We rent machinery to large arable farms, and they can't find drivers for the long, dull jobs. I want a driverless battery tractor with no cab: four-wheel drive, a rear three-point hitch and a power take-off. We'd take 150 a year. Renters will scrape it, overload it and park it dirty, so two people must be able to swap a damaged body panel in our yard within an hour.

It needs 147 kW for travel and a 614 V supply, like the rest of our fleet, with a GB/T 20234.3 charge socket. It should run 4 hours at an average 50 kW from the battery, pull 40 kN at 7 km/h and do 18 km/h on farm tracks. The hitch is ISO 730 category 3 and lifts 5.3 t at the link ends over its whole travel, with a fifth of the tractor's own weight still on the front wheels. The take-off is ISO 500 type 2, 90 kW at 1,000 rpm, and also runs at 540 for light work. Add an ISO 6489-3 towing pin and ISO 7241 A half-inch oil couplers. Tyres are the ones we stock: 520/85R38 rear, 420/85R28 front. All four must stay on the ground when one front wheel climbs 200 mm. With the power off and the full load on the hitch, it must hold on a 20% slope.

It has to keep its line within 5 cm, stop for people, and have stop buttons within reach on both sides. It works from -10 to 40 °C. Our trailers and sheds allow 6.4 m long, 2.9 m wide and 3.3 m high, and 10.5 t ready for work. Aim for a build cost of €170,000.

## Design

**What the brief turns into**

I take 9.1 t ready for work (8.4 t plus 0.7 t of ballast), or 89 kN, and a loaded rear wheel radius of 0.88 m. Then:
- Pull: 40 kN × 0.88 m = 35 kN m at the wheels.
- Slope with the full hitch load: (89 + 52) kN × 0.196 = 28 kN.
- Hitch: 52 kN at 1,130 mm behind the rear axle, with the links level, takes 52 × 1,130 / 2,950 = 20 kN off the front axle.

**1. One travel motor for four wheels**

Four wheel motors would save the shafts. But the hitch load moves the weight rearward, so each rear motor would have to give about 18 kN m, half the pull. That means four motors, reducers and inverters, with the front pair doing little under a full hitch. At the cost aim, one 147 kW motor with differentials wins.

One ratio isn't enough. The motor gives 640 N m. At the road ratio of 50.5 and 88% efficiency, that is 28 kN m, or 32 kN of pull. So a sliding double gear gives a second ratio of 103: 640 × 103 × 0.88 = 58 kN m, or 66 kN. It shifts at rest, which avoids synchronisers. At 3,000 rpm the high range gives 59 rpm at the wheels, 19.7 km/h.

Planetary sets of 6:1 stand beside the centre housing, after the differential and brakes, so the bevel gears and brakes see a sixth of the torque. If the rear wheels take everything, each axle shaft carries 29 kN m. At its 88 mm relief the shear is 16T/πd³ = 217 MPa, so the shaft is induction-hardened 42CrMo4. At the outer relief the wheel also bends it, with 61 kN × 0.12 m = 7 kN m, so its fatigue life must be worked out before release.

**2. Brakes that need no power**

Disc springs of 52 kN clamp a wet pack on each sun shaft, and oil releases it. Eight faces × 0.1 friction × 52 kN × 86 mm = 3.6 kN m. Through 6:1 on two wheels that is 43 kN m, or 49 kN at the ground against 28 needed. But the springs are pressed only 2 mm, so 1 mm of wear in the pack about halves that, to some 25 kN. The pack needs a wear limit and shims, which aren't in the model yet.

**3. A take-off with its own motor**

Geared to the travel motor, the take-off would change speed with the tractor. A second motor of 110 kW stands ahead of the first and drives a hexagonal quill through the first one's hollow rotor. A 3:1 pair turns the stub: 1,020 N m × 105 rad/s = 107 kW at 1,000 rpm. At 540 rpm the same torque gives 58 kW.

**4. Lifting at the top of the stroke**

A ram on each lower link would need two valves kept in step. Instead, two rams push lift arms splined to one rockshaft, which keeps them level. The top is the worst place, as the rams' lever shrinks to 111 mm there: 2 × 157 kN × 111 mm = 35 kN m. That is 119 kN in the lift rods, and 119 × 510 / 901 = 67 kN at the link ends, before the linkage's own weight. At the bottom the rods work hardest for the rated load, 50 kN each, or 57 MPa in the M36 thread.

Fourteen 50 kg weights on the nose put 6.9 kN × 4.1 / 2.95 = 9.6 kN back on the front axle. They come off for transport.

**5. Keeping four wheels down and steering them**

A rigid front axle would lift a wheel on rough ground. This one rocks ±8° in bronze bushes, which allows 1,860 × sin 8° = 259 mm between the front wheels. The drive shaft lies on the rocking axis.

At 45° of lock, a front tyre taken as a plain cylinder comes within 236 mm of the centre plane at the rails' lower edge. Straight rails would reach 242. So they are cranked inward to 195. With the axle rocked 8° as well, 6 mm is left; if the stocked tyres rub, the lock must be reduced.

The steering cylinder gives 51.8 kN. Its lever is 220 mm straight ahead but 97 at full lock, so 11 kN m falls to 5. Turning on the spot at full lock on dry concrete is to be tested.

**6. A frame that may flex, and motors that may not**

Two 15 mm S355 rails carry the packs. Alone they are soft sideways, so an 8 mm shear plate lies under each pack, and webs close the ends of the front axle's saddle. The motors hang on the gearbox. Their tail rests in four rubber mounts in the frame's bulkhead, as rigid bolts would load the motor cases whenever the frame twists.

**7. Room for 248 kWh**

Two 124 kWh packs stand one behind the other above the rails. Side by side they would be 1,800 mm across, more than the 1,530 between the rear tyres. Taking 90% as usable, 223 kWh / 50 kW = 4.5 h. With tail shell and hood off, each pack lifts out between the hoops with 40 mm or more at each end.

**8. A skin made to be replaced**

Pressed steel needs tools that 150 tractors a year can't pay for, and hand-laid laminate costs labour on every panel. Vacuum-formed 6 mm ABS needs only one-sided tools. Ten panels meet at 8 to 12 mm gaps, so one scrape costs one panel. They sit on rubber pads under M8 screws in 13 mm holes. Over the bonnet's 1,410 mm between end screws, 30 K moves the plastic 1,410 × 0.00009 × 30 = 3.8 mm, and the holes allow 5, or 39 K. Sun on a panel in 40 °C air can exceed that, so the end holes should become slots.

**9. Seeing and stopping**

Two satellite antennas 1,800 mm apart give position and heading. A lidar, two radars and two cameras watch the way and the hitch. The bumper's contact edge is 2,590 mm long, as wide as the tyres. Four stop buttons, this edge and a radio stop open a safety relay, which drops the battery contactors and the valves' supply; the springs then brake.

**10. Cables and hoses**

Inverters and the pump controller stand on the right, tank, pump and valves on the left. Orange 614 V cables therefore run mostly on the right and oil hoses on the left. The pump's cable and a few hoses must cross.

**Making**

- Axle and gear housings: sand-cast ductile iron, machined at faces and bores. Welded boxes would need as much machining and more fitting.
- Gears: 16MnCr5, hobbed and case-hardened; the fixed rings of the planetary sets are broached in 42CrMo4.
- Rails, hitch plates, links and brackets: S355, laser-, plasma- or flame-cut, then drilled and bored; the rails are also bent. This needs no tools of its own. Paint is thin on a square cut edge, so the edges are broken first.
- Sheet parts and hoops: S235, cut, folded or bent, and welded.
- Bought: motors, packs, inverters, bevel sets, front hub reducers, clutch, cylinders, bearings and sensors.
- Dowel holes between the centre housing and its rails, hitch plates and gear housings are finished through both pieces, which stay a set.

**Assembly and service**

1. Build differential, brakes and final drives into the centre housing.
2. Add gearbox, motors and take-off.
3. Shim, dowel and bolt on the hitch, then the towing clevis and links.
4. Fit the frame and clamp the motors' tail.
5. Hang the front axle; add bumper and weights.
6. Fit hydraulics, electronics and packs.
7. Lower the body frame and fit its electrical boxes and radiator, then fit doors, panels and wheels.

The doors open 80° onto the battery main switch on the right and the oil tank on the left.

**Check against the brief**

- 147 kW, 614 V: met.
- 4 h at 50 kW: met on paper with new packs, 4.5 h; a tenth of capacity lost to age leaves 4.0, so the supplier's ageing figures are needed.
- 40 kN at 7 km/h: the drive gives 66 kN; grip on soil to be tested.
- 18 km/h: met, 19.7, with nothing on the hitch; with any load raised, missed until the rear tyres' load table is known to allow it at 61 kN, as nothing weighs the load.
- 5.3 t lift: the rams give 67 kN at the worst place; the structure is to be load-tested.
- A fifth of the weight on the front: estimated at 19 kN of 89, 21%; to be weighed, as the margin is thin.
- 200 mm climb: met, 259.
- Take-off: power met, 107 kW against 90 at 1,000 rpm, and 58 kW at 540; the stub's spline, cut with a metric hob, is to be gauged.
- 20% slope: met on paper with new brakes, 49 kN against 28; missed after 1 mm of wear unless the pack is shimmed; friction to be tested.
- Size: met, 5.70 × 2.59 × 2.95 m against 6.4 × 2.9 × 3.3.
- Mass: met on paper, 9.1 t estimated against 10.5; to be weighed.
- Hitch, towing pin, couplers, charge socket and tyres: met, to the sizes named.
- Stop buttons: met, two on each side, all 1.60 m up and within reach. At 1.78 m, just under the bonnet, the front pair would be high for short people.
- 5 cm line, stopping for people, work at -10 and 40 °C, panel swap within an hour: to be tested. The cells can't be charged in frost, and the motor charges them whenever it slows the tractor. So each pack has 4 kW heating films, and the controller allows neither charging nor driving until every cell is above 0 °C. Warming both packs from -10 to 5 °C takes 2 × 860 kg × 1 kJ/kg K × 15 K = 26 MJ, or 7 kWh: about an hour at 8 kW, with the packs' coolant pump stopped. On cold days this lengthens charging and delays the start, and leaves 216 kWh / 50 kW = 4.3 h.
- €170,000: not costed; the parts list must be priced first. The single travel motor, cut plates and formed skin serve it.

Weak spots, all still open:
- With the full hitch load each rear tyre carries about (89 + 52 - 19) / 2 = 61 kN, to be checked against the tyre's load table. An overloaded tyre can burst, so the controller keeps the speed with a raised load to what the table allows at 61 kN; if it allows none, the same size is needed in a higher load rating, which is a question for the buyer's stock.
- The quill's hexagon is plain tempered bar, and its corners may wear; if their pressure works out too high, the bar must be hardened.
- The kingpins' 0.2 mm of end play depends on machining alone; it needs thrust washers in graded thicknesses.
- The trumpets' soundness must be proved on the first castings.
- The rear trims are bonded to the tail shell, so a torn one takes longer to change than a screwed panel. To keep within the hour, the spare is a tail shell with the trims and tail lamps already on, and the yard swaps the whole shell. That makes it a dearer spare, which the buyer has yet to agree to stock.

The rear tyres in the model that follows have no load rating yet. It can't be released until their load table gives a speed at 61 kN, or the buyer agrees to stock a higher rating.

design.py (build123d, millimetres) builds the pieces and their assembly, and ends with product, the parts list, where each made piece names the folder of its shop programs. Its other words: bodies: what moves as one, the first standing still; joins: how the copies of a body hold; joints: a tree, each at 0 in the pose drawn; stops: copies that meet at the end of a range; loops: pins that close a linkage; couples: gears, screws, belts and cables; rolls: how it runs on the floor; cables: drawn only; order: each copy with the way it comes from, and how far; show: about six seconds of the product at work; along: threaded on before the wire is fixed; bends: pressed aside as the other moves; yearly: how many are made in a year; spec: the ratings, loads, sizes and flows of such a product; drives: what moves each axis; tools: tool points with their payload; tolerances: datums, sizes and fits that matter, by piece. Part 1 of 7:

FILE: design.py
"""Cabless autonomous battery tractor, 147 kW. x right, y forward, z up; the origin lies on the ground under the rear axle."""
import functools
import math
from collections import namedtuple

from build123d import *


# A set of like holes: their mouths, the way the drill goes, size, depth, and kind.
Holes = namedtuple("Holes", "at way d depth kind pitch left", defaults=("through", 0, False))
Teeth = namedtuple("Teeth", "module count backlash angle shift", defaults=(20, 0))
Bearing = namedtuple("Bearing", "bore outer width")
Turned = namedtuple("Turned", "outside inside chamfer rounded", defaults=((), 1, ()))  # contours as (diameter, z), both with z rising; rounded: the corners with a fillet
Bore = namedtuple("Bore", "at way d depth")
TURNED, HOLES, BORES = {}, {}, {}  # by piece: its turned contour, its drilled holes, its milled bores
X, Y, Z = Vector(1, 0, 0), Vector(0, 1, 0), Vector(0, 0, 1)
SIDES = (1, -1)  # right, left
COARSE = {3: 0.5, 4: 0.7, 5: 0.8, 6: 1, 8: 1.25, 10: 1.5, 12: 1.75, 16: 2, 20: 2.5, 24: 3, 30: 3.5}  # ISO 261
UP = (Align.CENTER, Align.CENTER, Align.MIN)
DOWN = (Align.CENTER, Align.CENTER, Align.MAX)


def polar(radius, angle, centre=(0, 0)):
    return centre[0] + radius * math.cos(math.radians(angle)), centre[1] + radius * math.sin(math.radians(angle))


def circle_of(count, diameter, first=0, centre=(0, 0)):
    return [polar(diameter / 2, first + 360 * k / count, centre) for k in range(count)]


def corners_of(width, height, centre=(0, 0)):
    return [(centre[0] + i * width / 2, centre[1] + j * height / 2) for i in SIDES for j in SIDES]


def both_sides(half):
    """The right half of an outline or pattern, followed by its mirror image."""
    return [*half, *[(-p[0], *p[1:]) for p in reversed(half) if p[0]]]


def steps(start, *lands):
    """A stepped contour from z = start; each land is (diameter, z at its end)."""
    ends = [start] + [z for _, z in lands]
    return [point for (d, z), before in zip(lands, ends) for point in ((d, before), (d, z))]


def moved(points, x=0, y=0):
    return [(p[0] + x, p[1] + y, *p[2:]) for p in points]


def level(points, z):
    return [(x, y, z) for x, y in points]


# ---- Wheels
Tyre = namedtuple("Tyre", "diameter width bead rim_width lugs lug_high")
REAR_TYRE = Tyre(1850, 530, 965, 420, 20, 55)  # 520/85R38
FRONT_TYRE = Tyre(1426, 440, 711, 350, 19, 45)  # 420/85R28
REAR_TRACK, FRONT_TRACK = 2060, 1860
WHEELBASE = 2950
AXLE_Z, FRONT_Z = REAR_TYRE.diameter / 2, FRONT_TYRE.diameter / 2
RIM_WALL, RIM_WELL, RIM_FLANGE, BEAD_GRIP = 6, 40, 28, 3
WHEEL_FACE, DISC = 1000, 15  # from the centre plane to the hubs' flanges
WHEEL_BOLTS, WHEEL_PILOT = circle_of(10, 335), 281  # ISO 5711, M22 x 1.5

# ---- Gears, involute splines and bearings
SUN, PLANET, RING = Teeth(4, 18, 0.2), Teeth(4, 36, 0.2), Teeth(4, 90, 0.2)
LOW_PINION, LOW_WHEEL, HIGH_PINION, HIGH_WHEEL = (Teeth(4, count, 0.2) for count in (17, 73, 29, 61))
DROP_GEAR, PTO_PINION, PTO_WHEEL = (Teeth(4, count, 0.2) for count in (53, 28, 84))
SPLINE_40, SPLINE_50, SPLINE_60, SPLINE_75, SPLINE_96, SPLINE_98 = (Teeth(module, count, 0.1, 25) for module, count in ((2, 18), (2, 23), (2, 28), (3, 23), (3, 30), (2, 47)))
PTO_SPLINE, PTO_STUB, PTO_NECK = Teeth(1.5, 21, 0.06, 25, 0.66), 34.9, 29  # ISO 500 type 2 (21 teeth, 16/32 pitch, 30 degrees); a shifted metric hob gives its flanks within 0.04
QUILL_FLATS, QUILL_WAY, QUILL_SEAL = 27, 40, Bearing(35, 47, 7)
BevelSet = namedtuple("BevelSet", "module pinion crown face case shoulder head bearing spline")
B30212, B30214, B30218, B30220, B6408 = Bearing(60, 110, 23.75), Bearing(70, 125, 26.25), Bearing(90, 160, 32.5), Bearing(100, 180, 37), Bearing(40, 110, 27)
B33212 = Bearing(60, 110, 38)  # the wide series, for the rear bevel pinion
NEEDLES, KINGPIN_BUSH = Bearing(45, 60, 62), Bearing(45, 50, 45)
AXLE_SEAL, SHAFT_SEAL, PINION_SEAL, ARM_SEAL = Bearing(150, 190, 15), Bearing(60, 80, 8), Bearing(80, 110, 10), Bearing(40, 62, 7)  # DIN 3760
REAR_BEVEL = BevelSet(7, 11, 44, 45, 92, 100, 165, B30218, SPLINE_60)
FRONT_BEVEL = BevelSet(6, 14, 42, 38, 72, 85, 138, B30214, SPLINE_40)
CIRCLIPS = {30: (28.6, 1.5, 3.5, 5), 32: (30.3, 1.5, 3.6, 5.2), 40: (37.5, 1.75, 4.4, 6), 45: (42.5, 1.75, 4.7, 6.7), 50: (47, 2, 5.1, 6.9)}  # DIN 471: groove, thickness, back, lug
FIT, WIDE_FIT, RUN, TIGHT = 0.05, 0.15, 0.1, 0.05  # off a spigot, off one over 300, off a journal, on a pressed shank
BUSH_CLOSE = 0.15  # on the bore of a bronze bush, which closes as it is pressed in
SEAT_60, SEAT_100 = B30212.bore + 0.02, B30220.bore + 0.02  # m6
RELIEF_RADIUS = 4  # where a hob's relief meets a loaded shoulder
SHIM = 2  # each weldment is this much wider a side than what it straddles; shims of 1 to 3 are chosen to fill the gap
Shank = namedtuple("Shank", "d pitch neck free reach flats nut")  # of a rod end, from its eye: start of the thread, mouth of the tube, tip; then its lock nut
TIE_SHANK, STAY_SHANK, TOP_SHANK = Shank(24, 2, 36, 70, 100, 36, 12), Shank(30, 2, 46, 95, 140, 46, 15), Shank(36, 3, 52, 132.5, 232, 55, 18)


def tip(teeth):
    return teeth.module * (teeth.count + 2 + 2 * teeth.shift)


def pilot(teeth):
    """The bore before an inner spline is broached."""
    return teeth.module * (teeth.count - 2) - 0.5


def neck(teeth):
    """The relief into which the hob runs out."""
    return teeth.module * (teeth.count - 2.5) - 1


def centres(a, b):
    return a.module * (a.count + b.count) / 2


FINAL_RATIO, HUB_RATIO = 1 + RING.count / SUN.count, 6
INPUT_UP = centres(LOW_PINION, LOW_WHEEL)  # heights above the rear axle
DROP_UP, STUB_UP = -centres(DROP_GEAR, DROP_GEAR), INPUT_UP - centres(PTO_PINION, PTO_WHEEL)

# ---- Rear axle, measured outward from the centre plane
CASE_HALF, CASE_REAR, CASE_FRONT, CASE_WALL, SIDE_WALL, CASE_BORE = 225, 240, 360, 45, 48, 330
FRAME_HALF = CASE_HALF + SHIM
CASE_SECTION = [(0, 320), (CASE_HALF, 312), (CASE_HALF, -300), (120, -386, 60), (0, -390)]
CASE_ROOM = [(CASE_HALF - SIDE_WALL, 286), (CASE_HALF - SIDE_WALL, -290), (100, -358)]
FLANGE, FLANGE_BOLTS, RING_PILOT = 450, circle_of(12, 415, 15), 380
RING_START, RING_END, RING_RECESS, TRUMPET_FLANGE, TRUMPET_END = 260, 377, 7, 402, 925
TEETH_START, TEETH_END = RING_START + RING_RECESS, RING_END - RING_RECESS
DIFF_CUP = REAR_BEVEL.shoulder + B30218.width
SPRING_SEAT, PISTON_START, PISTON_STEP, SKIRT_START, BRAKE_FACE = 157, 172, 194, 200, RING_START - RING_RECESS
BRAKE_BORE, SKIRT_BORE, CORD, GROOVE_DEEP, GROOVE_WIDE = 280, 250, 3.5, 2.75, 4.8
BRAKE_DISC, BRAKE_PLATE, BRAKE_DISCS = (216, 5), (248, 3), 4
BRAKE_PIN, BRAKE_PINS, CAP_DOWELS = 12, circle_of(12, 231), circle_of(4, 320, 45)  # 3.1 kN m goes from the plates and the piston through the pins to the cap, and through the dowels to the housing
BRAKE_PIN_LONG, PISTON_HOLE = 50, (BRAKE_PIN + 0.5, 9)  # the pins' ends slide in the piston, and keep it from turning
BRAKE_SPRING = (250, 127, 10)  # DIN 2093 B 250; free height 17, fitted 15
PACK_START = BRAKE_FACE - BRAKE_DISCS * BRAKE_DISC[1] - (BRAKE_DISCS - 1) * BRAKE_PLATE[1]
BRAKE_RINGS, SKIRT_RING, BRAKE_PORT = (180, 245), 206, 237
PLANETS, PLANET_WASHER, PLANET_WINDOW = circle_of(3, 2 * centres(SUN, PLANET)), 2, tip(PLANET) + 8
PLANET_START = TEETH_END - PLANET_WASHER - 0.25 - NEEDLES.width
CARRIER, CARRIER_FACE, CARRIER_RECESS, CARRIER_BACK, CARRIER_PLATE = 320, PLANET_START - 0.25 - PLANET_WASHER, 392, 410, 20  # a plate on three posts carries the pins' inner ends
CARRIER_BOLTS, CARRIER_DOWELS, CARRIER_OILWAYS = circle_of(3, 276, 45) + circle_of(3, 276, 75), circle_of(3, 250, 60), circle_of(3, 140, 60)
INNER_CONE, OUTER_CONE, HOB_ROOM, LONG_NECK, END_PLATE = 460, 900, 18, 23, (120, 10)
COLLAR, COLLAR_BOLTS, COLLAR_DOWELS = (532, 557), both_sides([polar(166, angle) for angle in (-60, -20, 20, 60)]), both_sides([polar(164, angle) for angle in (-80, 80)])
SUN_START = 24


def ring_groove(diameter, z):
    return (diameter, z), (diameter - 2 * GROOVE_DEEP, z + GROOVE_WIDE)


TURNED["brake_housing"] = Turned([(200, 103), (200, 108), *steps(134, (318, 195), (CASE_BORE - WIDE_FIT, CASE_HALF), (FLANGE, RING_START))],
                                 steps(103, (B30218.outer, DIFF_CUP), (140, SPRING_SEAT), (BRAKE_SPRING[0] + 1, SPRING_SEAT + 5), (BRAKE_BORE, BRAKE_FACE), (RING_PILOT, RING_START)))
HOLES["brake_housing"] = [Holes(level(FLANGE_BOLTS, RING_START), -Z, 17.5, RING_START - CASE_HALF), Holes(level(CAP_DOWELS, BRAKE_FACE), -Z, BRAKE_PIN, 17, "dowel"),
                          Holes([(0, FLANGE / 2, BRAKE_PORT)], -Y, 9, (FLANGE - BRAKE_BORE) / 2 + 1), Holes([(0, FLANGE / 2, BRAKE_PORT)], -Y, 12, 14, "tapped", 1.5)]
TURNED["brake_piston"] = Turned(steps(PISTON_START, *ring_groove(BRAKE_BORE - RUN, BRAKE_RINGS[0]), (BRAKE_BORE - RUN, PISTON_STEP), *ring_groove(SKIRT_BORE - RUN, SKIRT_RING), (SKIRT_BORE - RUN, PACK_START)),
                                steps(PISTON_START, (120, PACK_START)), 0.5)
HOLES["brake_piston"] = [Holes(level(BRAKE_PINS, PACK_START), -Z, *PISTON_HOLE)]
TURNED["brake_cap"] = Turned(steps(SKIRT_START, (BRAKE_BORE - 3, BRAKE_RINGS[1] - 3), *ring_groove(BRAKE_BORE - RUN, BRAKE_RINGS[1]), (BRAKE_BORE - RUN, BRAKE_FACE), (RING_PILOT - WIDE_FIT, TEETH_START)),
                             steps(SKIRT_START, (SKIRT_BORE, BRAKE_FACE), (120, TEETH_START)), 0.5)
HOLES["brake_cap"] = [Holes(level(BRAKE_PINS, TEETH_START), -Z, BRAKE_PIN, 2 * RING_RECESS, "reamed"), Holes(level(CAP_DOWELS, TEETH_START), -Z, BRAKE_PIN + 0.2, 2 * RING_RECESS)]
TURNED["ring_gear"] = Turned(steps(RING_START, (FLANGE, RING_END)), steps(RING_START, (RING_PILOT, TEETH_START), (pilot(RING), TEETH_END), (RING_PILOT, RING_END)))
HOLES["ring_gear"] = [Holes(level(FLANGE_BOLTS, RING_END), -Z, 17.5, RING_END - RING_START)]
TURNED["sun_shaft"] = Turned(steps(SUN_START, (tip(SPLINE_60), 92), (neck(SPLINE_60), PACK_START - 6), (tip(SUN), TEETH_END - 1)))
TURNED["planet"] = Turned(steps(0, (tip(PLANET), NEEDLES.width)), steps(0, (NEEDLES.outer - TIGHT, NEEDLES.width)))
TURNED["planet_pin"] = Turned(steps(CARRIER_FACE - CARRIER_PLATE - 6, (70, CARRIER_FACE - CARRIER_PLATE), (NEEDLES.bore, CARRIER_BACK), (42.5, CARRIER_BACK + 1.85), (NEEDLES.bore - 0.8, CARRIER_BACK + 7)))
TURNED["carrier"] = Turned(steps(CARRIER_FACE, (CARRIER, CARRIER_BACK), (136, INNER_CONE)), steps(CARRIER_FACE, (180, TEETH_END), (END_PLATE[0] + 5, CARRIER_RECESS), (pilot(SPLINE_98), INNER_CONE)))
BORES["carrier"] = [Bore(at, Z, d, end - start) for d, start, end in ((PLANET_WINDOW, CARRIER_FACE, TEETH_END), (NEEDLES.bore - TIGHT, TEETH_END, CARRIER_BACK)) for at in level(PLANETS, start)]
HOLES["carrier"] = [Holes(level(CARRIER_BOLTS, CARRIER_FACE), Z, 16, 34, "tapped"), Holes(level(CARRIER_DOWELS, CARRIER_FACE), Z, 20, 31, "dowel")]
BORES["carrier_plate"] = [Bore(at, -Z, NEEDLES.bore, CARRIER_PLATE) for at in level(PLANETS, CARRIER_PLATE)]
HOLES["carrier_plate"] = [Holes(level(at, CARRIER_PLATE), -Z, d, CARRIER_PLATE, kind) for at, d, kind in ((CARRIER_OILWAYS, 6.6, "through"), (CARRIER_BOLTS, 17.5, "through"), (CARRIER_DOWELS, 20, "reamed"))]
TURNED["trumpet"] = Turned([*steps(TEETH_END, (RING_PILOT - WIDE_FIT, RING_END), (FLANGE, TRUMPET_FLANGE)), (378, TRUMPET_FLANGE), (378, 412), (378, 415), (370, 438), (286, 484), (284, COLLAR[0] - 13), (294, COLLAR[0] - 7), (370, COLLAR[0]), (370, COLLAR[1]),
                            (280, COLLAR[1]), (280, COLLAR[1] + 12), (250, TRUMPET_END)],
                           [(336, TEETH_END), (332, 422), (190, INNER_CONE), *steps(INNER_CONE + 4, (B30220.outer, INNER_CONE + B30220.width), (160, 510)), (230, 545), (205, 815),
                            *steps(848, (160, OUTER_CONE - B30220.width), (B30220.outer, TRUMPET_END - AXLE_SEAL.width - 2), (AXLE_SEAL.outer, TRUMPET_END))])
HOLES["trumpet"] = [Holes(level(FLANGE_BOLTS, RING_END), Z, 17.5, TRUMPET_FLANGE - RING_END), Holes(level(COLLAR_BOLTS, COLLAR[1]), -Z, 16, 31, "tapped through"),
                    Holes(level(COLLAR_DOWELS, COLLAR[1]), -Z, 20, 32, "reamed")]
AXLE_ENDS, AXLE_SEAT = (CARRIER_RECESS + 0.5, WHEEL_FACE - 0.5), (INNER_CONE + 1.5, OUTER_CONE - 1.5)
TURNED["axle_shaft"] = Turned(steps(AXLE_ENDS[0], (tip(SPLINE_98), INNER_CONE - LONG_NECK), (neck(SPLINE_98), AXLE_SEAT[0]), (SEAT_100, AXLE_SEAT[1]), (neck(SPLINE_98), OUTER_CONE + LONG_NECK), (tip(SPLINE_98), AXLE_ENDS[1])),
                              rounded=[(neck(SPLINE_98), z) for z in AXLE_SEAT])
HOLES["axle_shaft"] = [Holes([(0, 0, z)], way, 20, 45, "tapped") for z, way in zip(AXLE_ENDS, (Z, -Z))]
TURNED["wheel_hub"] = Turned([*steps(OUTER_CONE, (AXLE_SEAL.bore, 955)), (190, WHEEL_FACE - 28), *steps(WHEEL_FACE - 28, (400, WHEEL_FACE), (WHEEL_PILOT - 0.2, WHEEL_FACE + 18))],
                             steps(OUTER_CONE, (pilot(SPLINE_98), WHEEL_FACE), (230, WHEEL_FACE + 18)))
HOLES["wheel_hub"] = [Holes(level(WHEEL_BOLTS, WHEEL_FACE), -Z, 22, 28, "tapped through", 1.5)]

# ---- Gearbox and motors, measured forward from the rear axle
TUB_WALL, TUB_FLANGE, TUB_LIP, TUB_FLOOR, TUB_DRAFT, DOWEL = 14, 44, 20, 35, 1.5, 8
GEARBOX_FACE, GEARBOX_ROOM, GEARBOX_UP = 735, (344, 610, 130), -35
GEARBOX_BOLTS = both_sides([(0, 300), (110, 285), (192, 195), (202, 80), (202, -30), (202, -140), (192, -265), (110, -355), (0, -370)])
POCKET, CAP_SPIGOT, CAP_FLANGE, CAP_BOLTS = 22, 10, 12, circle_of(4, 138, 45)
CARTRIDGE, CARTRIDGE_FLANGE, CARTRIDGE_BOLTS, ADAPTER_BOLTS = 140, 15, circle_of(6, 178), circle_of(6, 145)
LOW_AT, HIGH_AT, GEAR_WIDE, FORK_GAP, SHIFT = 394, 584, 50, 26, 114
DROP_AT, DROP_WIDE, DROP_END = 640, 40, GEARBOX_FACE - CAP_SPIGOT - B6408.width
SHIFTER_AT, SHIFTER_BOLTS, FORK, FORK_GROOVE = (128, -120), [(0, 30), (0, -30)], 25, 170
PINION_CONE = CASE_FRONT + CARTRIDGE_FLANGE
INPUT_CONES = (CASE_FRONT - POCKET + B30212.width, GEARBOX_FACE - CAP_SPIGOT - B30212.width)
INPUT_END, QUILL_BORE, QUILL_SEAL_AT = 850, 33, CASE_FRONT - POCKET + QUILL_SEAL.width + 2
MOTOR_FACE, TRAVEL_MOTOR, PTO_MOTOR = 790, (376, 450), (320, 420)  # diameter, length
MOTOR_FLANGE, MOTOR_PILOT, MOTOR_GLANDS = 430, 250, (-90, -30, 30, 90)
MOTOR_BOLTS, TANDEM_BOLTS, MOTOR_FOOT_BOLTS = circle_of(6, 404), circle_of(6, 350), circle_of(4, 280, 45)
HOLES["travel_motor"], HOLES["pto_motor"] = ([Holes(level(bolts, size[1]), -Z, 12, 22, "tapped")] for bolts, size in ((TANDEM_BOLTS, TRAVEL_MOTOR), (MOTOR_FOOT_BOLTS, PTO_MOTOR)))
MOTORS_END = MOTOR_FACE + TRAVEL_MOTOR[1] + PTO_MOTOR[1]
NOSE_CONES, NOSE_END, JOURNAL_START = (DROP_END - GEARBOX_FACE, 135), 157, 87  # in the pivot cartridge, from its flange
SLEEVE, CLUTCH_BELL, CLUTCH_END = 72, 100, 325  # the length of a splined socket; the front-drive clutch, from the same flange
TOOTH_LEAD, SUCTION_AT = (9, 3), (115, -265)

TURNED["pinion_cartridge"] = Turned(steps(REAR_BEVEL.head + 4, (CARTRIDGE - 4, CASE_FRONT - CASE_WALL), (CARTRIDGE - FIT, CASE_FRONT), (205, PINION_CONE)),
                                    steps(REAR_BEVEL.head + 4, (B33212.outer, REAR_BEVEL.head + B33212.width), (96, PINION_CONE - B33212.width), (B33212.outer, PINION_CONE)))
HOLES["pinion_cartridge"] = [Holes(level(CARTRIDGE_BOLTS, PINION_CONE), -Z, 13.5, CARTRIDGE_FLANGE)]
TURNED["input_shaft"] = Turned(steps(CASE_FRONT - POCKET + 1, (SEAT_60, INPUT_CONES[0]), (72, LOW_AT - 26), (neck(LOW_PINION), LOW_AT - 2), (tip(LOW_PINION), LOW_AT + GEAR_WIDE + 2), (neck(LOW_PINION), HIGH_AT - 2),
                                     (tip(HIGH_PINION), HIGH_AT + GEAR_WIDE + 2), (72, INPUT_CONES[1]), (SEAT_60, MOTOR_FACE - HOB_ROOM), (neck(SPLINE_50), MOTOR_FACE), (tip(SPLINE_50), INPUT_END)),
                               steps(CASE_FRONT - POCKET + 1, (QUILL_SEAL.outer - TIGHT, QUILL_SEAL_AT), (QUILL_SEAL.bore + 2, QUILL_SEAL_AT + 4), (QUILL_BORE, INPUT_END)))
# The sleeve runs in the centre housing's front wall, so that the long quill cannot whirl, and its seal keeps oil out of the hollow shafts
TURNED["quill_sleeve"] = Turned(steps(CASE_FRONT - CASE_WALL, (QUILL_WAY - 2 * RUN, CASE_FRONT - POCKET - 1), (QUILL_SEAL.bore, QUILL_SEAL_AT + 1)), steps(CASE_FRONT - CASE_WALL, (QUILL_FLATS - 0.5, QUILL_SEAL_AT + 1)), 0.5)
# The range is changed at rest: the motor creeps until the tapered tooth ends slip in, and gives no torque before the end switch closes
RANGE_WIDE = 2 * GEAR_WIDE + FORK_GAP
TURNED["range_wheel"] = Turned([(tip(LOW_WHEEL) - 2 * TOOTH_LEAD[0], 0), *steps(TOOTH_LEAD[1], (tip(LOW_WHEEL), GEAR_WIDE), (FORK_GROOVE, GEAR_WIDE + FORK_GAP), (tip(HIGH_WHEEL), RANGE_WIDE - TOOTH_LEAD[1])),
                                (tip(HIGH_WHEEL) - 2 * TOOTH_LEAD[0], RANGE_WIDE)], steps(0, (pilot(SPLINE_50), RANGE_WIDE)))
TURNED["drop_gear"] = Turned(steps(0, (tip(DROP_GEAR), DROP_WIDE), (72, DROP_END - DROP_AT)), steps(0, (pilot(SPLINE_50), DROP_END - DROP_AT)))
TURNED["drop_shaft"] = Turned(steps(DROP_AT + 0.5, (tip(SPLINE_50), DROP_END - HOB_ROOM), (neck(SPLINE_50), DROP_END + 0.5), (SEAT_60, GEARBOX_FACE + NOSE_CONES[1]), (PINION_SEAL.bore, GEARBOX_FACE + NOSE_END),
                                    (neck(SPLINE_50), GEARBOX_FACE + NOSE_END + HOB_ROOM), (tip(SPLINE_50), GEARBOX_FACE + NOSE_END + SLEEVE)))
HOLES["drop_shaft"] = [Holes([(0, 0, DROP_AT + 0.5)], Z, 16, 26, "tapped")]
TURNED["pivot_cartridge"] = Turned(steps(NOSE_CONES[0] + 4, (CARTRIDGE - FIT, 0), (205, CARTRIDGE_FLANGE), (156, JOURNAL_START), (CARTRIDGE - RUN, NOSE_END)),
                                   steps(NOSE_CONES[0] + 4, (B30212.outer, NOSE_CONES[0] + B30212.width), (96, NOSE_CONES[1] - B30212.width), (B30212.outer, NOSE_END)))
TURNED["pivot_trunnion"] = Turned([(CARTRIDGE - FIT, -15), *TURNED["pivot_cartridge"].outside[1:]])
HOLES["pivot_cartridge"] = [Holes(level(CARTRIDGE_BOLTS, 0), Z, 13.5, CARTRIDGE_FLANGE)]
HOLES["pivot_trunnion"] = [*HOLES["pivot_cartridge"], Holes([(0, 0, NOSE_END)], -Z, 24, 18, "tapped", 1.5), Holes([(0, 0, NOSE_END)], -Z, 20, NOSE_END + 15)]  # the front axle is filled up to this hole
CAP_OUTSIDE = steps(-CAP_SPIGOT, (B30212.outer - FIT, 0), (164, CAP_FLANGE))
TURNED["bearing_cap"] = Turned(CAP_OUTSIDE, steps(-CAP_SPIGOT, (98, 2 - CAP_SPIGOT)), 0.5)
TURNED["seal_cap"] = Turned(CAP_OUTSIDE, steps(-CAP_SPIGOT, (98, 2 - CAP_SPIGOT), (66, CAP_FLANGE - SHAFT_SEAL.width - 1), (SHAFT_SEAL.outer, CAP_FLANGE)), 0.5)
HOLES["bearing_cap"] = HOLES["seal_cap"] = [Holes(level(CAP_BOLTS, CAP_FLANGE), -Z, 11, CAP_FLANGE)]
ADAPTER, ADAPTER_NECK = MOTOR_FACE - GEARBOX_FACE, 30
TURNED["motor_adapter"] = Turned(steps(-CAP_SPIGOT, (B30212.outer - FIT, 0), (180, ADAPTER_NECK), (MOTOR_FLANGE, ADAPTER)),
                                 steps(-CAP_SPIGOT, (98, 0), (SHAFT_SEAL.outer, SHAFT_SEAL.width + 1), (68, ADAPTER - 6), (MOTOR_PILOT, ADAPTER)))
HOLES["motor_adapter"] = [Holes(level(ADAPTER_BOLTS, ADAPTER - 6), -Z, 13.5, ADAPTER - 6, "countersunk"), Holes(level(MOTOR_BOLTS, ADAPTER), -Z, 12, ADAPTER - ADAPTER_NECK, "tapped through")]
HOLES["shift_fork"] = [Holes([(*SHIFTER_AT, FORK)], -Z, 16, FORK, "tapped through")]
GEARBOX_DEEP = GEARBOX_FACE - CASE_FRONT
BORES["gearbox_housing"] = [Bore((0, up, GEARBOX_DEEP), -Z, d, TUB_FLOOR) for up, d in ((INPUT_UP, B30212.outer), (0, B6408.outer), (DROP_UP, CARTRIDGE))]
GEARBOX_DOWELS = [(202, 135), (-202, -200)]
HOLES["gearbox_housing"] = [Holes(level(GEARBOX_DOWELS, 0), Z, DOWEL, TUB_LIP, "reamed"), Holes(level(GEARBOX_BOLTS, 0), Z, 13.5, TUB_LIP), Holes(level(moved(ADAPTER_BOLTS, y=INPUT_UP) + moved(CARTRIDGE_BOLTS, y=DROP_UP), GEARBOX_DEEP), -Z, 12, 22, "tapped"),
                            Holes(level(CAP_BOLTS + moved(SHIFTER_BOLTS, *SHIFTER_AT), GEARBOX_DEEP), -Z, 10, 21, "tapped"), Holes([(*SHIFTER_AT, GEARBOX_DEEP)], -Z, 22, TUB_FLOOR),
                            Holes([(*SUCTION_AT, GEARBOX_DEEP)], -Z, 24, TUB_FLOOR, "tapped through", 1.5)]

# ---- Power take-off, measured backward from the rear axle
PTO_FACE, PTO_GEARS, PTO_ROOM = 350, (252, 306), (181, 80)
PTO_CONES = (CASE_REAR - POCKET + B30212.width, PTO_FACE - CAP_SPIGOT - B30212.width)
PTO_BOLTS = both_sides([(0, 290), (95, 235), (150, 128), (200, 22), (200, -110), (124, -215), (0, -255)])
PTO_DEEP, STUB_SPLINE, PICKUP_RADIUS, PICKUP_REACH = PTO_FACE - CASE_REAR, (400, 464), 125, PTO_FACE - PTO_GEARS[1] - 1.5
STUB_GROOVE = (29.4, STUB_SPLINE[1] - 31, STUB_SPLINE[1] - 20)  # ISO 500, for the lock of the implement's yoke; square-sided
PICKUP_AT, LEVEL_PLUG_AT = (0, STUB_UP - PICKUP_RADIUS), (120, 0)
QUILL_ENDS = (CAP_SPIGOT - PTO_FACE - 1.5, MOTOR_FACE + TRAVEL_MOTOR[1] + 120)
TURNED["pto_pinion"] = Turned(steps(CASE_REAR - POCKET + 1, (SEAT_60, PTO_CONES[0]), (72, PTO_GEARS[0] - 2), (tip(PTO_PINION), PTO_GEARS[1] + 2), (72, PTO_CONES[1]), (SEAT_60, PTO_FACE - CAP_SPIGOT)),
                              steps(CASE_REAR - POCKET + 1, (QUILL_FLATS - 0.5, PTO_FACE - CAP_SPIGOT)))
TURNED["pto_wheel"] = Turned(steps(PTO_CONES[0], (100, PTO_GEARS[0]), (tip(PTO_WHEEL), PTO_GEARS[1]), (100, PTO_CONES[1])), steps(PTO_CONES[0], (pilot(SPLINE_75), PTO_CONES[1])))
TURNED["pto_shaft"] = Turned(steps(CASE_REAR - POCKET + 1, (SEAT_60, PTO_CONES[0]), (tip(SPLINE_75), PTO_CONES[1]), (SEAT_60, STUB_SPLINE[0] - LONG_NECK), (PTO_NECK, STUB_SPLINE[0]),
                                   (PTO_STUB, STUB_GROOVE[1]), (STUB_GROOVE[0], STUB_GROOVE[2]), (PTO_STUB, STUB_SPLINE[1])), rounded=[(PTO_NECK, STUB_SPLINE[0] - LONG_NECK)])
HOLES["pto_wheel"] = [Holes(level(circle_of(8, 2 * PICKUP_RADIUS), PTO_GEARS[1]), -Z, 20, PTO_GEARS[1] - PTO_GEARS[0])]  # counted by the speed sensor
BORES["pto_housing"] = [Bore((0, up, PTO_DEEP), -Z, B30212.outer, TUB_FLOOR) for up in (INPUT_UP, STUB_UP)]
PTO_DOWELS = [(124, 180), (-168, -166)]
HOLES["pto_housing"] = [Holes(level(PTO_DOWELS, 0), Z, DOWEL, TUB_LIP, "reamed"), Holes(level(PTO_BOLTS, 0), Z, 13.5, TUB_LIP), Holes(level(moved(CAP_BOLTS, y=INPUT_UP) + moved(CAP_BOLTS, y=STUB_UP), PTO_DEEP), -Z, 10, 21, "tapped"),
                        Holes([(*PICKUP_AT, PTO_DEEP)], -Z, 18, TUB_FLOOR, "tapped through", 1.5), Holes([(*LEVEL_PLUG_AT, PTO_DEEP)], -Z, 24, TUB_FLOOR, "tapped through", 1.5)]

# ---- Centre housing; its origin is the middle of the rear axle
RAIL_BOLTS, RAIL_DOWELS = [(y, z) for y in (268, 328) for z in (-195, -85, 25, 135, 245)], [(y, z) for y in (265, 312) for z in (-140, 190)]
HITCH_ROWS, HITCH_BOLTS_Y, HITCH_DOWELS_Y = (268, -262), (-185, -85, 15, 115), (-35, 65)
HITCH_BOLTS, HITCH_DOWELS = [(y, z) for k, z in enumerate(HITCH_ROWS) for y in HITCH_BOLTS_Y[k:]], [(y, z) for z in HITCH_ROWS for y in HITCH_DOWELS_Y]
SHEAR_DOWEL, SHEAR_DOWEL_DEEP = 25, 28  # the dowels take the shear of rails and hitch plates, and the bolts clamp
OIL_PLUGS = [((0, 200, CASE_SECTION[0][1]), -Z), ((0, 200, CASE_SECTION[-1][1]), Z), ((0, 280, CASE_SECTION[0][1]), -Z)]  # filler with breather, drain, return from the cooler; all seal on taper threads
LUG, LUGS_Y, LUGS_Z = 44, 60, (CASE_SECTION[0][1] + 42, CASE_SECTION[-1][1] - 42)  # the casting is slung by two lugs; for want of a horizontal borer it is also clamped by them and bored in light cuts
DOWELS = [((-x, CASE_FRONT, z), -Y) for x, z in GEARBOX_DOWELS] + [((x, -CASE_REAR, z), Y) for x, z in PTO_DOWELS]
BORES["centre_housing"] = [*[Bore((s * CASE_HALF, 0, 0), X * -s, CASE_BORE, SIDE_WALL) for s in SIDES],
                           Bore((0, CASE_FRONT, 0), -Y, CARTRIDGE, CASE_WALL), Bore((0, CASE_FRONT, INPUT_UP), -Y, B30212.outer, POCKET),
                           *[Bore((0, -CASE_REAR, up), Y, B30212.outer, POCKET) for up in (INPUT_UP, STUB_UP)]]
HOLES["centre_housing"] = [Holes([(LUG / 2, LUGS_Y, z - s * 12) for z, s in zip(LUGS_Z, SIDES)], -X, 6.6, LUG), Holes([(x, LUGS_Y + LUG / 2, z - s * 26) for z, s in zip(LUGS_Z, SIDES) for x in (-8, 8)], -Y, 6.6, LUG),
                           *[Holes([at], way, DOWEL, 14, "dowel") for at, way in DOWELS],
                           *[Holes([(s * CASE_HALF, y, z) for y, z in pattern], X * -s, *size) for s in SIDES
                             for pattern, *size in ((FLANGE_BOLTS, 16, 27, "tapped"), (RAIL_BOLTS + HITCH_BOLTS, 20, 31, "tapped"), (RAIL_DOWELS + HITCH_DOWELS, SHEAR_DOWEL, SHEAR_DOWEL_DEEP + 1, "dowel"))],
                           Holes([(x, CASE_FRONT, z) for x, z in GEARBOX_BOLTS + CARTRIDGE_BOLTS], -Y, 12, 22, "tapped"), Holes([(x, -CASE_REAR, z) for x, z in PTO_BOLTS], Y, 12, 22, "tapped"),
                           Holes([(0, CASE_FRONT - POCKET, INPUT_UP)], -Y, QUILL_WAY, CASE_WALL - POCKET), Holes([(0, POCKET - CASE_REAR, INPUT_UP)], Y, QUILL_WAY + 2, CASE_WALL - POCKET),
                           Holes([(0, CASE_FRONT, -315)], -Y, 40, CASE_WALL), Holes([(0, -CASE_REAR, -205)], Y, 25, CASE_WALL),  # the three housings share one oil bath
                           *[Holes([at], way, 24, 35, "tapped through", 1.5) for at, way in OIL_PLUGS]]

# ---- Front axle and steering, measured outward from the centre plane
SWING, LOCK, OUTER_LOCK, STEER_STROKE = 8, 45, 37, 140  # the ends of the cylinder's stroke stop the wheels at full lock
KINGPIN_X, BARREL, BARREL_HALF, BARREL_BORE, BARREL_ROOM, BARREL_PAD = 730, 340, 140, 270, (286, 104), 175
BARREL_BOLTS, ARM_FLANGE, ARM_END, YOKE_PILOT, YOKE_BOLTS = circle_of(12, 308, 15), 160, 600, 90, corners_of(100, 146)
YOKE_WIDE, YOKE_WEB, YOKE_GAP, YOKE_HIGH, YOKE_NOSE = 150, 42, 68, 115, 45
KNUCKLE_WIDE, KNUCKLE_WEB, KNUCKLE_HIGH, KNUCKLE_NOSE, THRUST_WASHER = 200, (100, 150), 162, 55, 3
KNUCKLE_GAP = YOKE_HIGH + THRUST_WASHER + RUN
HUB_PILOT, HUB_BOLTS, KINGPIN_BOLTS, KINGPIN_HEAD = 116, corners_of(130, 150), circle_of(4, 74, 45), 12
STEER_BALL, STEER_UP, STEER_ARM, STEER_ARM_BOLTS, ROD_FORK = (-20, -220), 140, 25, [(124, 76), (124, -76), (48, -76), (-28, -76)], 400
STEER_PISTON, STEER_BARREL, STEER_PORT = 40, 400, 150  # the piston's and the barrel's length; each port from the middle
CLEVIS, CLEVIS_WIDE, CLEVIS_POST, CLEVIS_TURN = 12, 60, (48, 84), 37  # a lug under the arm puts the ball's bolt in double shear
STEER_FEET = BARREL_BOLTS[4:6]  # the two flange bolts that also hold the steering cylinder
ROD_END_BALL, TIE_TUBE = 44, 38
TIE_ROD = KINGPIN_X + STEER_BALL[0] - ROD_FORK
PIVOT_BUSH, PIVOT_COLLAR, PIVOT_BLOCK, PIVOT_WIDE, PIVOT_DROP = 156, 5, 60, 200, 106
PIVOT_FOOT, PIVOT_BOLTS = (135, 50), both_sides([(70, 25), (70, 110)])  # the foot reaches away from the axle, and two rows of bolts take the moment of its thrust
SADDLE_Z, SADDLE, SWING_PAD = 933, 30, 30
FRONT_CUP = FRONT_BEVEL.shoulder + B30214.width
TURNED["axle_arm"] = Turned([(170, 88), (170, 93), (255, 118), *steps(122, (BARREL_BORE - FIT, BARREL_HALF), (BARREL, ARM_FLANGE)), (244, ARM_FLANGE), (244, ARM_FLANGE + 10), (160, 250), (130, ARM_END - 40), (130, ARM_END - 32),
                             (130, ARM_END - 22), *steps(ARM_END - 22, (220, ARM_END), (YOKE_PILOT - FIT, ARM_END + 8))],
                            [*steps(88, (B30214.outer, FRONT_CUP), (108, 124)), (184, 150), (184, 170), (116, 250), (88, 560), *steps(582, (50, ARM_END), (ARM_SEAL.outer, ARM_END + 8))])
HOLES["axle_arm"] = [Holes(level(BARREL_BOLTS, BARREL_HALF), Z, 13.5, ARM_FLANGE - BARREL_HALF), Holes(level(YOKE_BOLTS, ARM_END), -Z, 22, 22)]
BORES["front_housing"] = [Bore((s * BARREL_PAD, 0, 0), X * -s, CARTRIDGE, 55) for s in SIDES]
TURNED["front_housing"] = Turned(steps(-BARREL_HALF, (BARREL, BARREL_HALF)), [*steps(-BARREL_HALF, (BARREL_BORE, -BARREL_ROOM[1] - 8)), *steps(-BARREL_ROOM[1], BARREL_ROOM), *steps(BARREL_ROOM[1] + 8, (BARREL_BORE, BARREL_HALF))])
HOLES["front_housing"] = [*[Holes(level(BARREL_BOLTS, s * BARREL_HALF), Z * -s, 12, 22, "tapped") for s in SIDES], *[Holes([(s * BARREL_PAD, y, z) for z, y in CARTRIDGE_BOLTS], X * -s, 12, 21, "tapped") for s in SIDES],
                          *[Holes([(0, s * BARREL / 2, 0)], Y * -s, 24, (BARREL - BARREL_ROOM[0]) / 2 + 1, "tapped through", 1.5) for s in SIDES]]
YOKE_BACK = ARM_END - KINGPIN_X
YOKE_OUTLINE = [(YOKE_HIGH, YOKE_BACK), (YOKE_HIGH, YOKE_NOSE), (YOKE_GAP, YOKE_NOSE, 8), (YOKE_GAP, YOKE_BACK + YOKE_WEB, 30)]  # half of it: up, outward
KNUCKLE_OUTLINE = [(KNUCKLE_HIGH, KNUCKLE_WEB[1]), (KNUCKLE_HIGH, -KNUCKLE_NOSE), (KNUCKLE_GAP, -KNUCKLE_NOSE, 6), (KNUCKLE_GAP, KNUCKLE_WEB[0], 20)]
BORES["yoke"] = [Bore((YOKE_BACK, 0, 0), X, YOKE_PILOT, YOKE_WEB + 2)]
HOLES["yoke"] = [Holes([(0, 0, YOKE_HIGH)], -Z, KINGPIN_BUSH.outer, 2 * YOKE_HIGH, "honed"), Holes([(YOKE_BACK, y, z) for y, z in YOKE_BOLTS], X, 20, 30, "tapped")]
BORES["knuckle"] = [Bore((KNUCKLE_WEB[1], 0, 0), -X, HUB_PILOT, KNUCKLE_WEB[1] - KNUCKLE_WEB[0])]
HOLES["knuckle"] = [Holes([(0, 0, KNUCKLE_HIGH)], -Z, KINGPIN_BUSH.bore, 2 * KNUCKLE_HIGH, "honed"), Holes([(KNUCKLE_WEB[1], y, z) for y, z in HUB_BOLTS], -X, 22, KNUCKLE_WEB[1] - KNUCKLE_WEB[0]),
                    *[Holes(level(KINGPIN_BOLTS, s * KNUCKLE_HIGH), Z * -s, 10, 21, "tapped") for s in SIDES], Holes([(x, s * y, KNUCKLE_HIGH) for x, y in STEER_ARM_BOLTS[1:] for s in SIDES], -Z, 20, 28, "tapped")]  # tapped for either hand
HOLES["hub_spindle"] = [Holes(level(HUB_BOLTS, KNUCKLE_WEB[1]), Z, 20, 27, "tapped")]
HOLES["hub_drum"] = [Holes(level(WHEEL_BOLTS, WHEEL_FACE - KINGPIN_X), -Z, 22, 28, "tapped through", 1.5)]
TURNED["kingpin"] = Turned(steps(YOKE_GAP + 2 - KNUCKLE_HIGH, (KINGPIN_BUSH.bore - FIT, 0), (96, KINGPIN_HEAD)), (), 0.5)
HOLES["kingpin"] = [Holes(level(KINGPIN_BOLTS, KINGPIN_HEAD), -Z, 11, KINGPIN_HEAD), Holes([(0, 0, KINGPIN_HEAD)], -Z, 10, 14, "tapped")]
STEER_ARM_OUTLINE = [(156, 104, 20), (92, 104, 20), (80, -53, 40), (-56, -53, 15), (STEER_BALL[0] - 52, STEER_BALL[1] + 4, 34), (STEER_BALL[0] - 6, STEER_BALL[1] - 52, 34), (156, -115, 60)]
HOLES["steering_arm"] = [Holes(level(STEER_ARM_BOLTS, STEER_ARM), -Z, 21, STEER_ARM), Holes([(*STEER_BALL, STEER_ARM)], -Z, 24.5, STEER_ARM)]
HOLES["clevis_lug"] = [Holes([(0, -ROD_END_BALL - CLEVIS, CLEVIS_WIDE / 2)], Y, 24.5, CLEVIS)]
TURNED["pivot_bush"] = Turned(steps(0, (176, PIVOT_COLLAR), (PIVOT_BUSH + 2 * TIGHT, PIVOT_COLLAR + PIVOT_BLOCK)), steps(0, (CARTRIDGE + BUSH_CLOSE, PIVOT_COLLAR + PIVOT_BLOCK)))
PIVOT_TOP = SADDLE_Z - FRONT_Z
PIVOT_OUTLINE = [(-PIVOT_DROP, 0), (PIVOT_TOP - PIVOT_FOOT[1], 0, 8), (PIVOT_TOP - PIVOT_FOOT[1], -PIVOT_FOOT[0]), (PIVOT_TOP, -PIVOT_FOOT[0]), (PIVOT_TOP, PIVOT_BLOCK), (-PIVOT_DROP, PIVOT_BLOCK)]  # up, toward the axle
BORES["pivot_block"] = [Bore((0, 0, PIVOT_BLOCK), -Z, PIVOT_BUSH, PIVOT_BLOCK)]
HOLES["pivot_block"] = [Holes([(x, PIVOT_TOP, -out) for x, out in PIVOT_BOLTS], -Y, 22, PIVOT_FOOT[1]), Holes([(0, -PIVOT_DROP, PIVOT_BLOCK / 2)], Y, 10, 29, "tapped through", 1)]
HOLES["pivot_bush"] = [Holes([(0, -PIVOT_BUSH / 2, PIVOT_COLLAR + PIVOT_BLOCK / 2)], Y, 6, (PIVOT_BUSH - CARTRIDGE) / 2)]

# ---- Three-point hitch, ISO 730 category 3. Points are (y, z); angles are above the level, looking back
LINK_X = 320  # the links hang parallel; shortening each stay by 55 swings them out 11 degrees, to the standard's span of 1010
Spherical = namedtuple("Spherical", "bore outer width sphere race")  # ISO 12240-1 series G, 15 degrees of tilt; the two smaller ones with their spacers
LINK_JOINT, ROD_JOINT, SWIVEL_JOINT = Spherical(60, 105, 63, 92, 40), Spherical(30, 55, 59, 47, 20), Spherical(40, 68, 51, 60, 25)
RACE_FIT = 0.06
ROCKSHAFT, LIFT_ARM, RAM_ARM, ARM_ANGLE, ARM_SWING = (-300, 1435), 340, 160, 19, (-36, 38)
LINK_PIVOT, LOWER_LINK, ROD_AT, STAY_AT, LINK_ANGLE, LINK_THICK = (-180, 670), 950, 520, 770, 7, 40  # level, the link ends lie 666 behind the PTO stub
RAM_FOOT, RAM_BORE, RAM_ROD, RAM_TUBE, RAM_BARREL = (-330, 860), 100, 50, 115, (60, 390)
RAM_STROKE, RAM_PISTON, RAM_FLOOR = 190, 50, RAM_BARREL[0] + 25  # the ends of the stroke are the hitch's stops
ARM_TIP, RAM_HEAD = (polar(r, 180 - ARM_ANGLE, ROCKSHAFT) for r in (LIFT_ARM, RAM_ARM))
ROD_FOOT, STAY_FOOT, HITCH_POINT = (polar(r, 180 - LINK_ANGLE, LINK_PIVOT) for r in (ROD_AT, STAY_AT, LOWER_LINK))
LIFT_ROD, RAM_LENGTH = math.dist(ARM_TIP, ROD_FOOT), math.dist(RAM_HEAD, RAM_FOOT)
HITCH_PLATE, ROCK_TUBE, ROCK_BUSH, ROCK_JOURNAL = 30, 150, 116, 100
HITCH_HALF = FRAME_HALF + HITCH_PLATE
HITCH_OUTLINE = [(155, 1230, 15), (-30, 1230, 80), (-200, 1550, 100), (-420, 1550, 110), (-420, 612, 25), (155, 612, 20)]
RAM_PIN, RAM_EYE = 50, 64  # each ram stands between two cheeks, on a pin in double shear
RAM_CHEEKS_X = (HITCH_HALF, LINK_X + RAM_EYE / 2 + 1)
RAM_SEAT = RAM_CHEEKS_X[1] + HITCH_PLATE
RAM_RIB_Y = RAM_FOOT[0] + 68
RAM_CHEEK_OUTLINE = [(RAM_RIB_Y - RAM_FOOT[0], -60), (RAM_RIB_Y - RAM_FOOT[0], 45), (-48, 45, 44), (-48, -45, 44)]
RAM_RIB_OUTLINE = [(HITCH_HALF, 800), (RAM_SEAT, 800), (RAM_SEAT, 930, 40), (HITCH_HALF + 15, 1240), (HITCH_HALF, 1240)]
ARM_PLATE, ARM_GAP, ARM_HUB, ARM_BOSS, ARM_EYE, ARM_PIN = 25, 52, 130, 88, 46, 40
ARM_HOLLOW, ARM_WAIST, ARM_HOLLOW_AT = 160, 40, LIFT_ARM - 80  # under the arm: room for the lift rod's fork, which leans out when the links stand at the standard's span
ARM_WIDE = ARM_GAP + 2 * ARM_PLATE
ARM_START, ARM_STOP = LINK_X - ARM_WIDE / 2, LINK_X + ARM_WIDE / 2
SWIVEL, SWIVEL_THICK, FORK_THICK, ROD_THREAD, ROD_PIN = 115, 30, 60, (36, 3), 30
Fork = namedtuple("Fork", "wide gap ear throat long")  # the last three from its pin
UPPER_FORK, LOWER_FORK = Fork(106, 50, 32, 95, 140), Fork(100, ROD_JOINT.width + 1, 34, 105, 145)
FORK_SPACER = (UPPER_FORK.gap - SWIVEL_THICK) / 2
ROD_ENDS = (LOWER_FORK.throat + 2, LIFT_ROD - SWIVEL - UPPER_FORK.throat - 2)  # from the lower pin
ROD_THREADED = 80
TURNED["lift_rod"] = Turned(steps(0, (ROD_THREAD[0], round(ROD_ENDS[1] - ROD_ENDS[0]))), (), 2)
LINK_OUTLINE = [(-76, 76, 74), (ROD_AT, 66, 400), (LOWER_LINK + 54, 52, 50)]  # upper half
HITCH_BALL, TOP_BALL = Bearing(37.4, 75, 45), Bearing(32, 90, 51)  # ISO 730 category 3
END_WASHER, PIN_HEAD = (96, 8), 8
BEAM_Y, BEAM_Z, TOP_PIVOT, TOP_TUBE, TOP_LUG = -415, (1130, 1490), (-485, 1208), (55, 380), 20
TOP_LINK = TOP_TUBE[1] + 2 * TOP_SHANK.free  # it winds from 600 to 770; an upright mast of 685 on links 7 degrees above level takes 690
TOP_HANDLE, TOP_CLIP_Z = (16, 290), 1455
COUPLERS_AT, COUPLER_BOLTS = (140, 1335), [(0, 80), (0, -80)]
TOW_HALF, TOW_CHEEK, TOW_TOP, TOW_REAR, TOW_FRONT = 175, 20, 1036, -620, -356
TOW_OUTLINE = [(TOW_FRONT, 555, 15), (TOW_FRONT, 900, 40), (-420, TOW_TOP, 15), (TOW_REAR, TOW_TOP, 5), (TOW_REAR, 555, 20)]
TOW_BOLTS, TOW_JAWS, TOW_JAW, TOW_PIN, SHIELD = [(-388, z) for z in (645, 710, 775)], (580, 690), 30, 38, 6
TOW_PIN_Y = -STUB_SPLINE[1] - 400  # ISO 6489-3
R_CLIP_D = 6  # wire diameter
R_CLIP_L = 118  # length overall
R_CLIP_PIN = 30  # diameter of the pin that the drawn clip sits on
POST_X, POST_Y, POST, BRACKET = 612, -225, 50, 30
POST_BOLTS = [(POST_Y, 1140), (POST_Y, 1195)]
BRACKET_BOLTS, BRACKET_DOWELS = ([(y, AXLE_Z + z) for y, z in pattern if y < 0] for pattern in (COLLAR_BOLTS, COLLAR_DOWELS))

BRACKET_OUTLINE = [(10, 1115, 12), (-195, 1222, 20), (POST_Y - POST / 2, 1222, 10), (POST_Y - POST / 2, 800, 100), (-220, 720, 100), (-220, 630, 36), (-85, 630, 20), (10, 735, 12)]
STAY_TUBE, STAY_BALL, STAY_LUG = 45, 64, 16  # a stay takes 3.3 times the side load on its link's end
STAY_X = (COLLAR[1] + BRACKET + STAY_BALL / 2, LINK_X + (LINK_THICK + STAY_BALL) / 2)
STAY = math.hypot(STAY_AT, STAY_X[0] - STAY_X[1])


def keeper(diameter):
    """How far from a pin's axis the screw stands that keeps it from turning."""
    return diameter / 2 + 9


def headed_pin(diameter, grip, head):
    """A pin whose head lies above z = 0, with the groove of a DIN 471 circlip beyond its grip."""
    groove, clip, *_ = CIRCLIPS[diameter]
    return Turned(steps(-grip - 8, (diameter - 0.25, -grip - 0.6 - clip), (groove, -grip - 0.5), (diameter - 0.25, 0), (head, PIN_HEAD)))


TURNED["arm_pin"], TURNED["rod_pin"], TURNED["ram_pin"] = headed_pin(ARM_PIN, ARM_WIDE, 72), headed_pin(ROD_PIN, LOWER_FORK.wide, 60), headed_pin(RAM_PIN, RAM_SEAT - FRAME_HALF, 82)
HOLES["arm_pin"], HOLES["rod_pin"], HOLES["ram_pin"] = ([Holes([(0, keeper(d), PIN_HEAD)], -Z, 6.6, PIN_HEAD)] for d in (ARM_PIN, ROD_PIN, RAM_PIN))
HOLES["ram_cheek"] = [Holes([(0, 0, HITCH_PLATE)], -Z, RAM_PIN, HITCH_PLATE), Holes([(keeper(RAM_PIN), 0, HITCH_PLATE)], -Z, 6, HITCH_PLATE, "tapped through")]
TURNED["top_pin"] = headed_pin(TOP_BALL.bore, ARM_GAP + 2 * TOP_LUG, 43)
TURNED["tow_pin"] = Turned([*steps(-170, (R_CLIP_PIN, -146)), *steps(-141, (TOW_PIN - 1, 0), (56, 12), (30, 40), (46, 57))])
HOLES["tow_pin"] = [Holes([(R_CLIP_PIN / 2, 0, -152)], -X, R_CLIP_D + 0.5, R_CLIP_PIN)]
ANCHOR_SHOULDER = LINK_X - LINK_JOINT.width / 2 - HITCH_HALF
TURNED["anchor_pin"] = Turned(steps(1 - HITCH_PLATE, (60 - FIT, 0), (END_WASHER[0], ANCHOR_SHOULDER), (LINK_JOINT.bore - FIT, ANCHOR_SHOULDER + LINK_JOINT.width)), (), 0.5)
HOLES["anchor_pin"] = [Holes([(0, 0, ANCHOR_SHOULDER + LINK_JOINT.width)], -Z, 16, 26, "tapped")]
BORES["hitch_plate"] = [Bore((*at, HITCH_PLATE), -Z, d, HITCH_PLATE) for at, d in ((ROCKSHAFT, ROCK_TUBE), (LINK_PIVOT, 60), (RAM_FOOT, RAM_PIN))]
HITCH_CLAMPS = [(-380, 1050), (-130, 1300), (35, 640)]  # the plate is screwed down by these while it is bored
HOLES["hitch_plate"] = [Holes(level(at, HITCH_PLATE), -Z, d, HITCH_PLATE, kind)
                        for at, d, kind in ((HITCH_CLAMPS, 6.6, "through"), (moved(HITCH_BOLTS, y=AXLE_Z), 22, "through"), (TOW_BOLTS, 25, "through"), (moved(HITCH_DOWELS, y=AXLE_Z), SHEAR_DOWEL, "reamed"))]
TURNED["rock_tube"] = Turned(steps(-HITCH_HALF, (ROCK_TUBE - 0.2, -FRAME_HALF), (158, FRAME_HALF), (ROCK_TUBE - 0.2, HITCH_HALF)), steps(-HITCH_HALF, (ROCK_BUSH, 72 - HITCH_HALF), (110, HITCH_HALF - 72), (ROCK_BUSH, HITCH_HALF)))
HOLES["rock_tube"] = [Holes([(0, 79, 0)], -Y, 10, 25, "tapped through", 1)]
TURNED["rock_bush"] = Turned(steps(-70, (ROCK_BUSH + TIGHT, 0), (136, ARM_START - HITCH_HALF - 0.2)), steps(-70, (ROCK_JOURNAL + BUSH_CLOSE, ARM_START - HITCH_HALF - 0.2)), 0.5)
TURNED["rockshaft"] = Turned(steps(0.5 - ARM_STOP, (tip(SPLINE_96), -ARM_START - HOB_ROOM), (neck(SPLINE_96), -ARM_START), (ROCK_JOURNAL - RUN, ARM_START), (neck(SPLINE_96), ARM_START + HOB_ROOM), (tip(SPLINE_96), ARM_STOP - 0.5)), (), 0.5)
HOLES["rockshaft"] = [Holes([(0, 0, s * (ARM_STOP - 0.5))], Z * -s, 20, 45, "tapped") for s in SIDES]
TURNED["arm_hub"] = Turned(steps(0, (ARM_HUB - 0.4, ARM_PLATE), (144, ARM_PLATE + ARM_GAP), (ARM_HUB - 0.4, ARM_WIDE)), steps(0, (pilot(SPLINE_96), ARM_WIDE)))
HOLES["lift_arm"] = [Holes([(r, 0, ARM_PLATE) for r in (RAM_ARM, LIFT_ARM)], -Z, ARM_PIN, ARM_PLATE), Holes([(r - keeper(ARM_PIN), 0, ARM_PLATE) for r in (RAM_ARM, LIFT_ARM)], -Z, 6, ARM_PLATE, "tapped through")]
BORES["swivel_link"] = [Bore((0, 0, SWIVEL_THICK), -Z, SWIVEL_JOINT.outer - RACE_FIT, SWIVEL_THICK)]
HOLES["swivel_link"] = [Holes([(SWIVEL, 0, SWIVEL_THICK)], -Z, 24.5, SWIVEL_THICK)]
for name, size, pin in (("upper_fork", UPPER_FORK, 24.5), ("lower_fork", LOWER_FORK, ROD_PIN)):
    HOLES[name] = [Holes([(size.wide / 2, 0, 0)], -X, pin, size.wide), Holes([(0, size.long, 0)], -Y, ROD_THREAD[0], size.long - size.throat, "tapped through", ROD_THREAD[1])]
HOLES["lower_fork"] += [Holes([(s * LOWER_FORK.wide / 2, keeper(ROD_PIN), 0)], X * -s, 6, 12, "tapped") for s in SIDES]
BORES["lower_link"] = [Bore((x, 0, LINK_THICK), -Z, d, LINK_THICK) for x, d in ((0, LINK_JOINT.outer - RACE_FIT), (ROD_AT, ROD_JOINT.outer - RACE_FIT), (LOWER_LINK, HITCH_BALL.outer))]
LINK_CLAMPS = [(110, 0), (LOWER_LINK - 70, 0)]  # the link is screwed down by these while it is bored
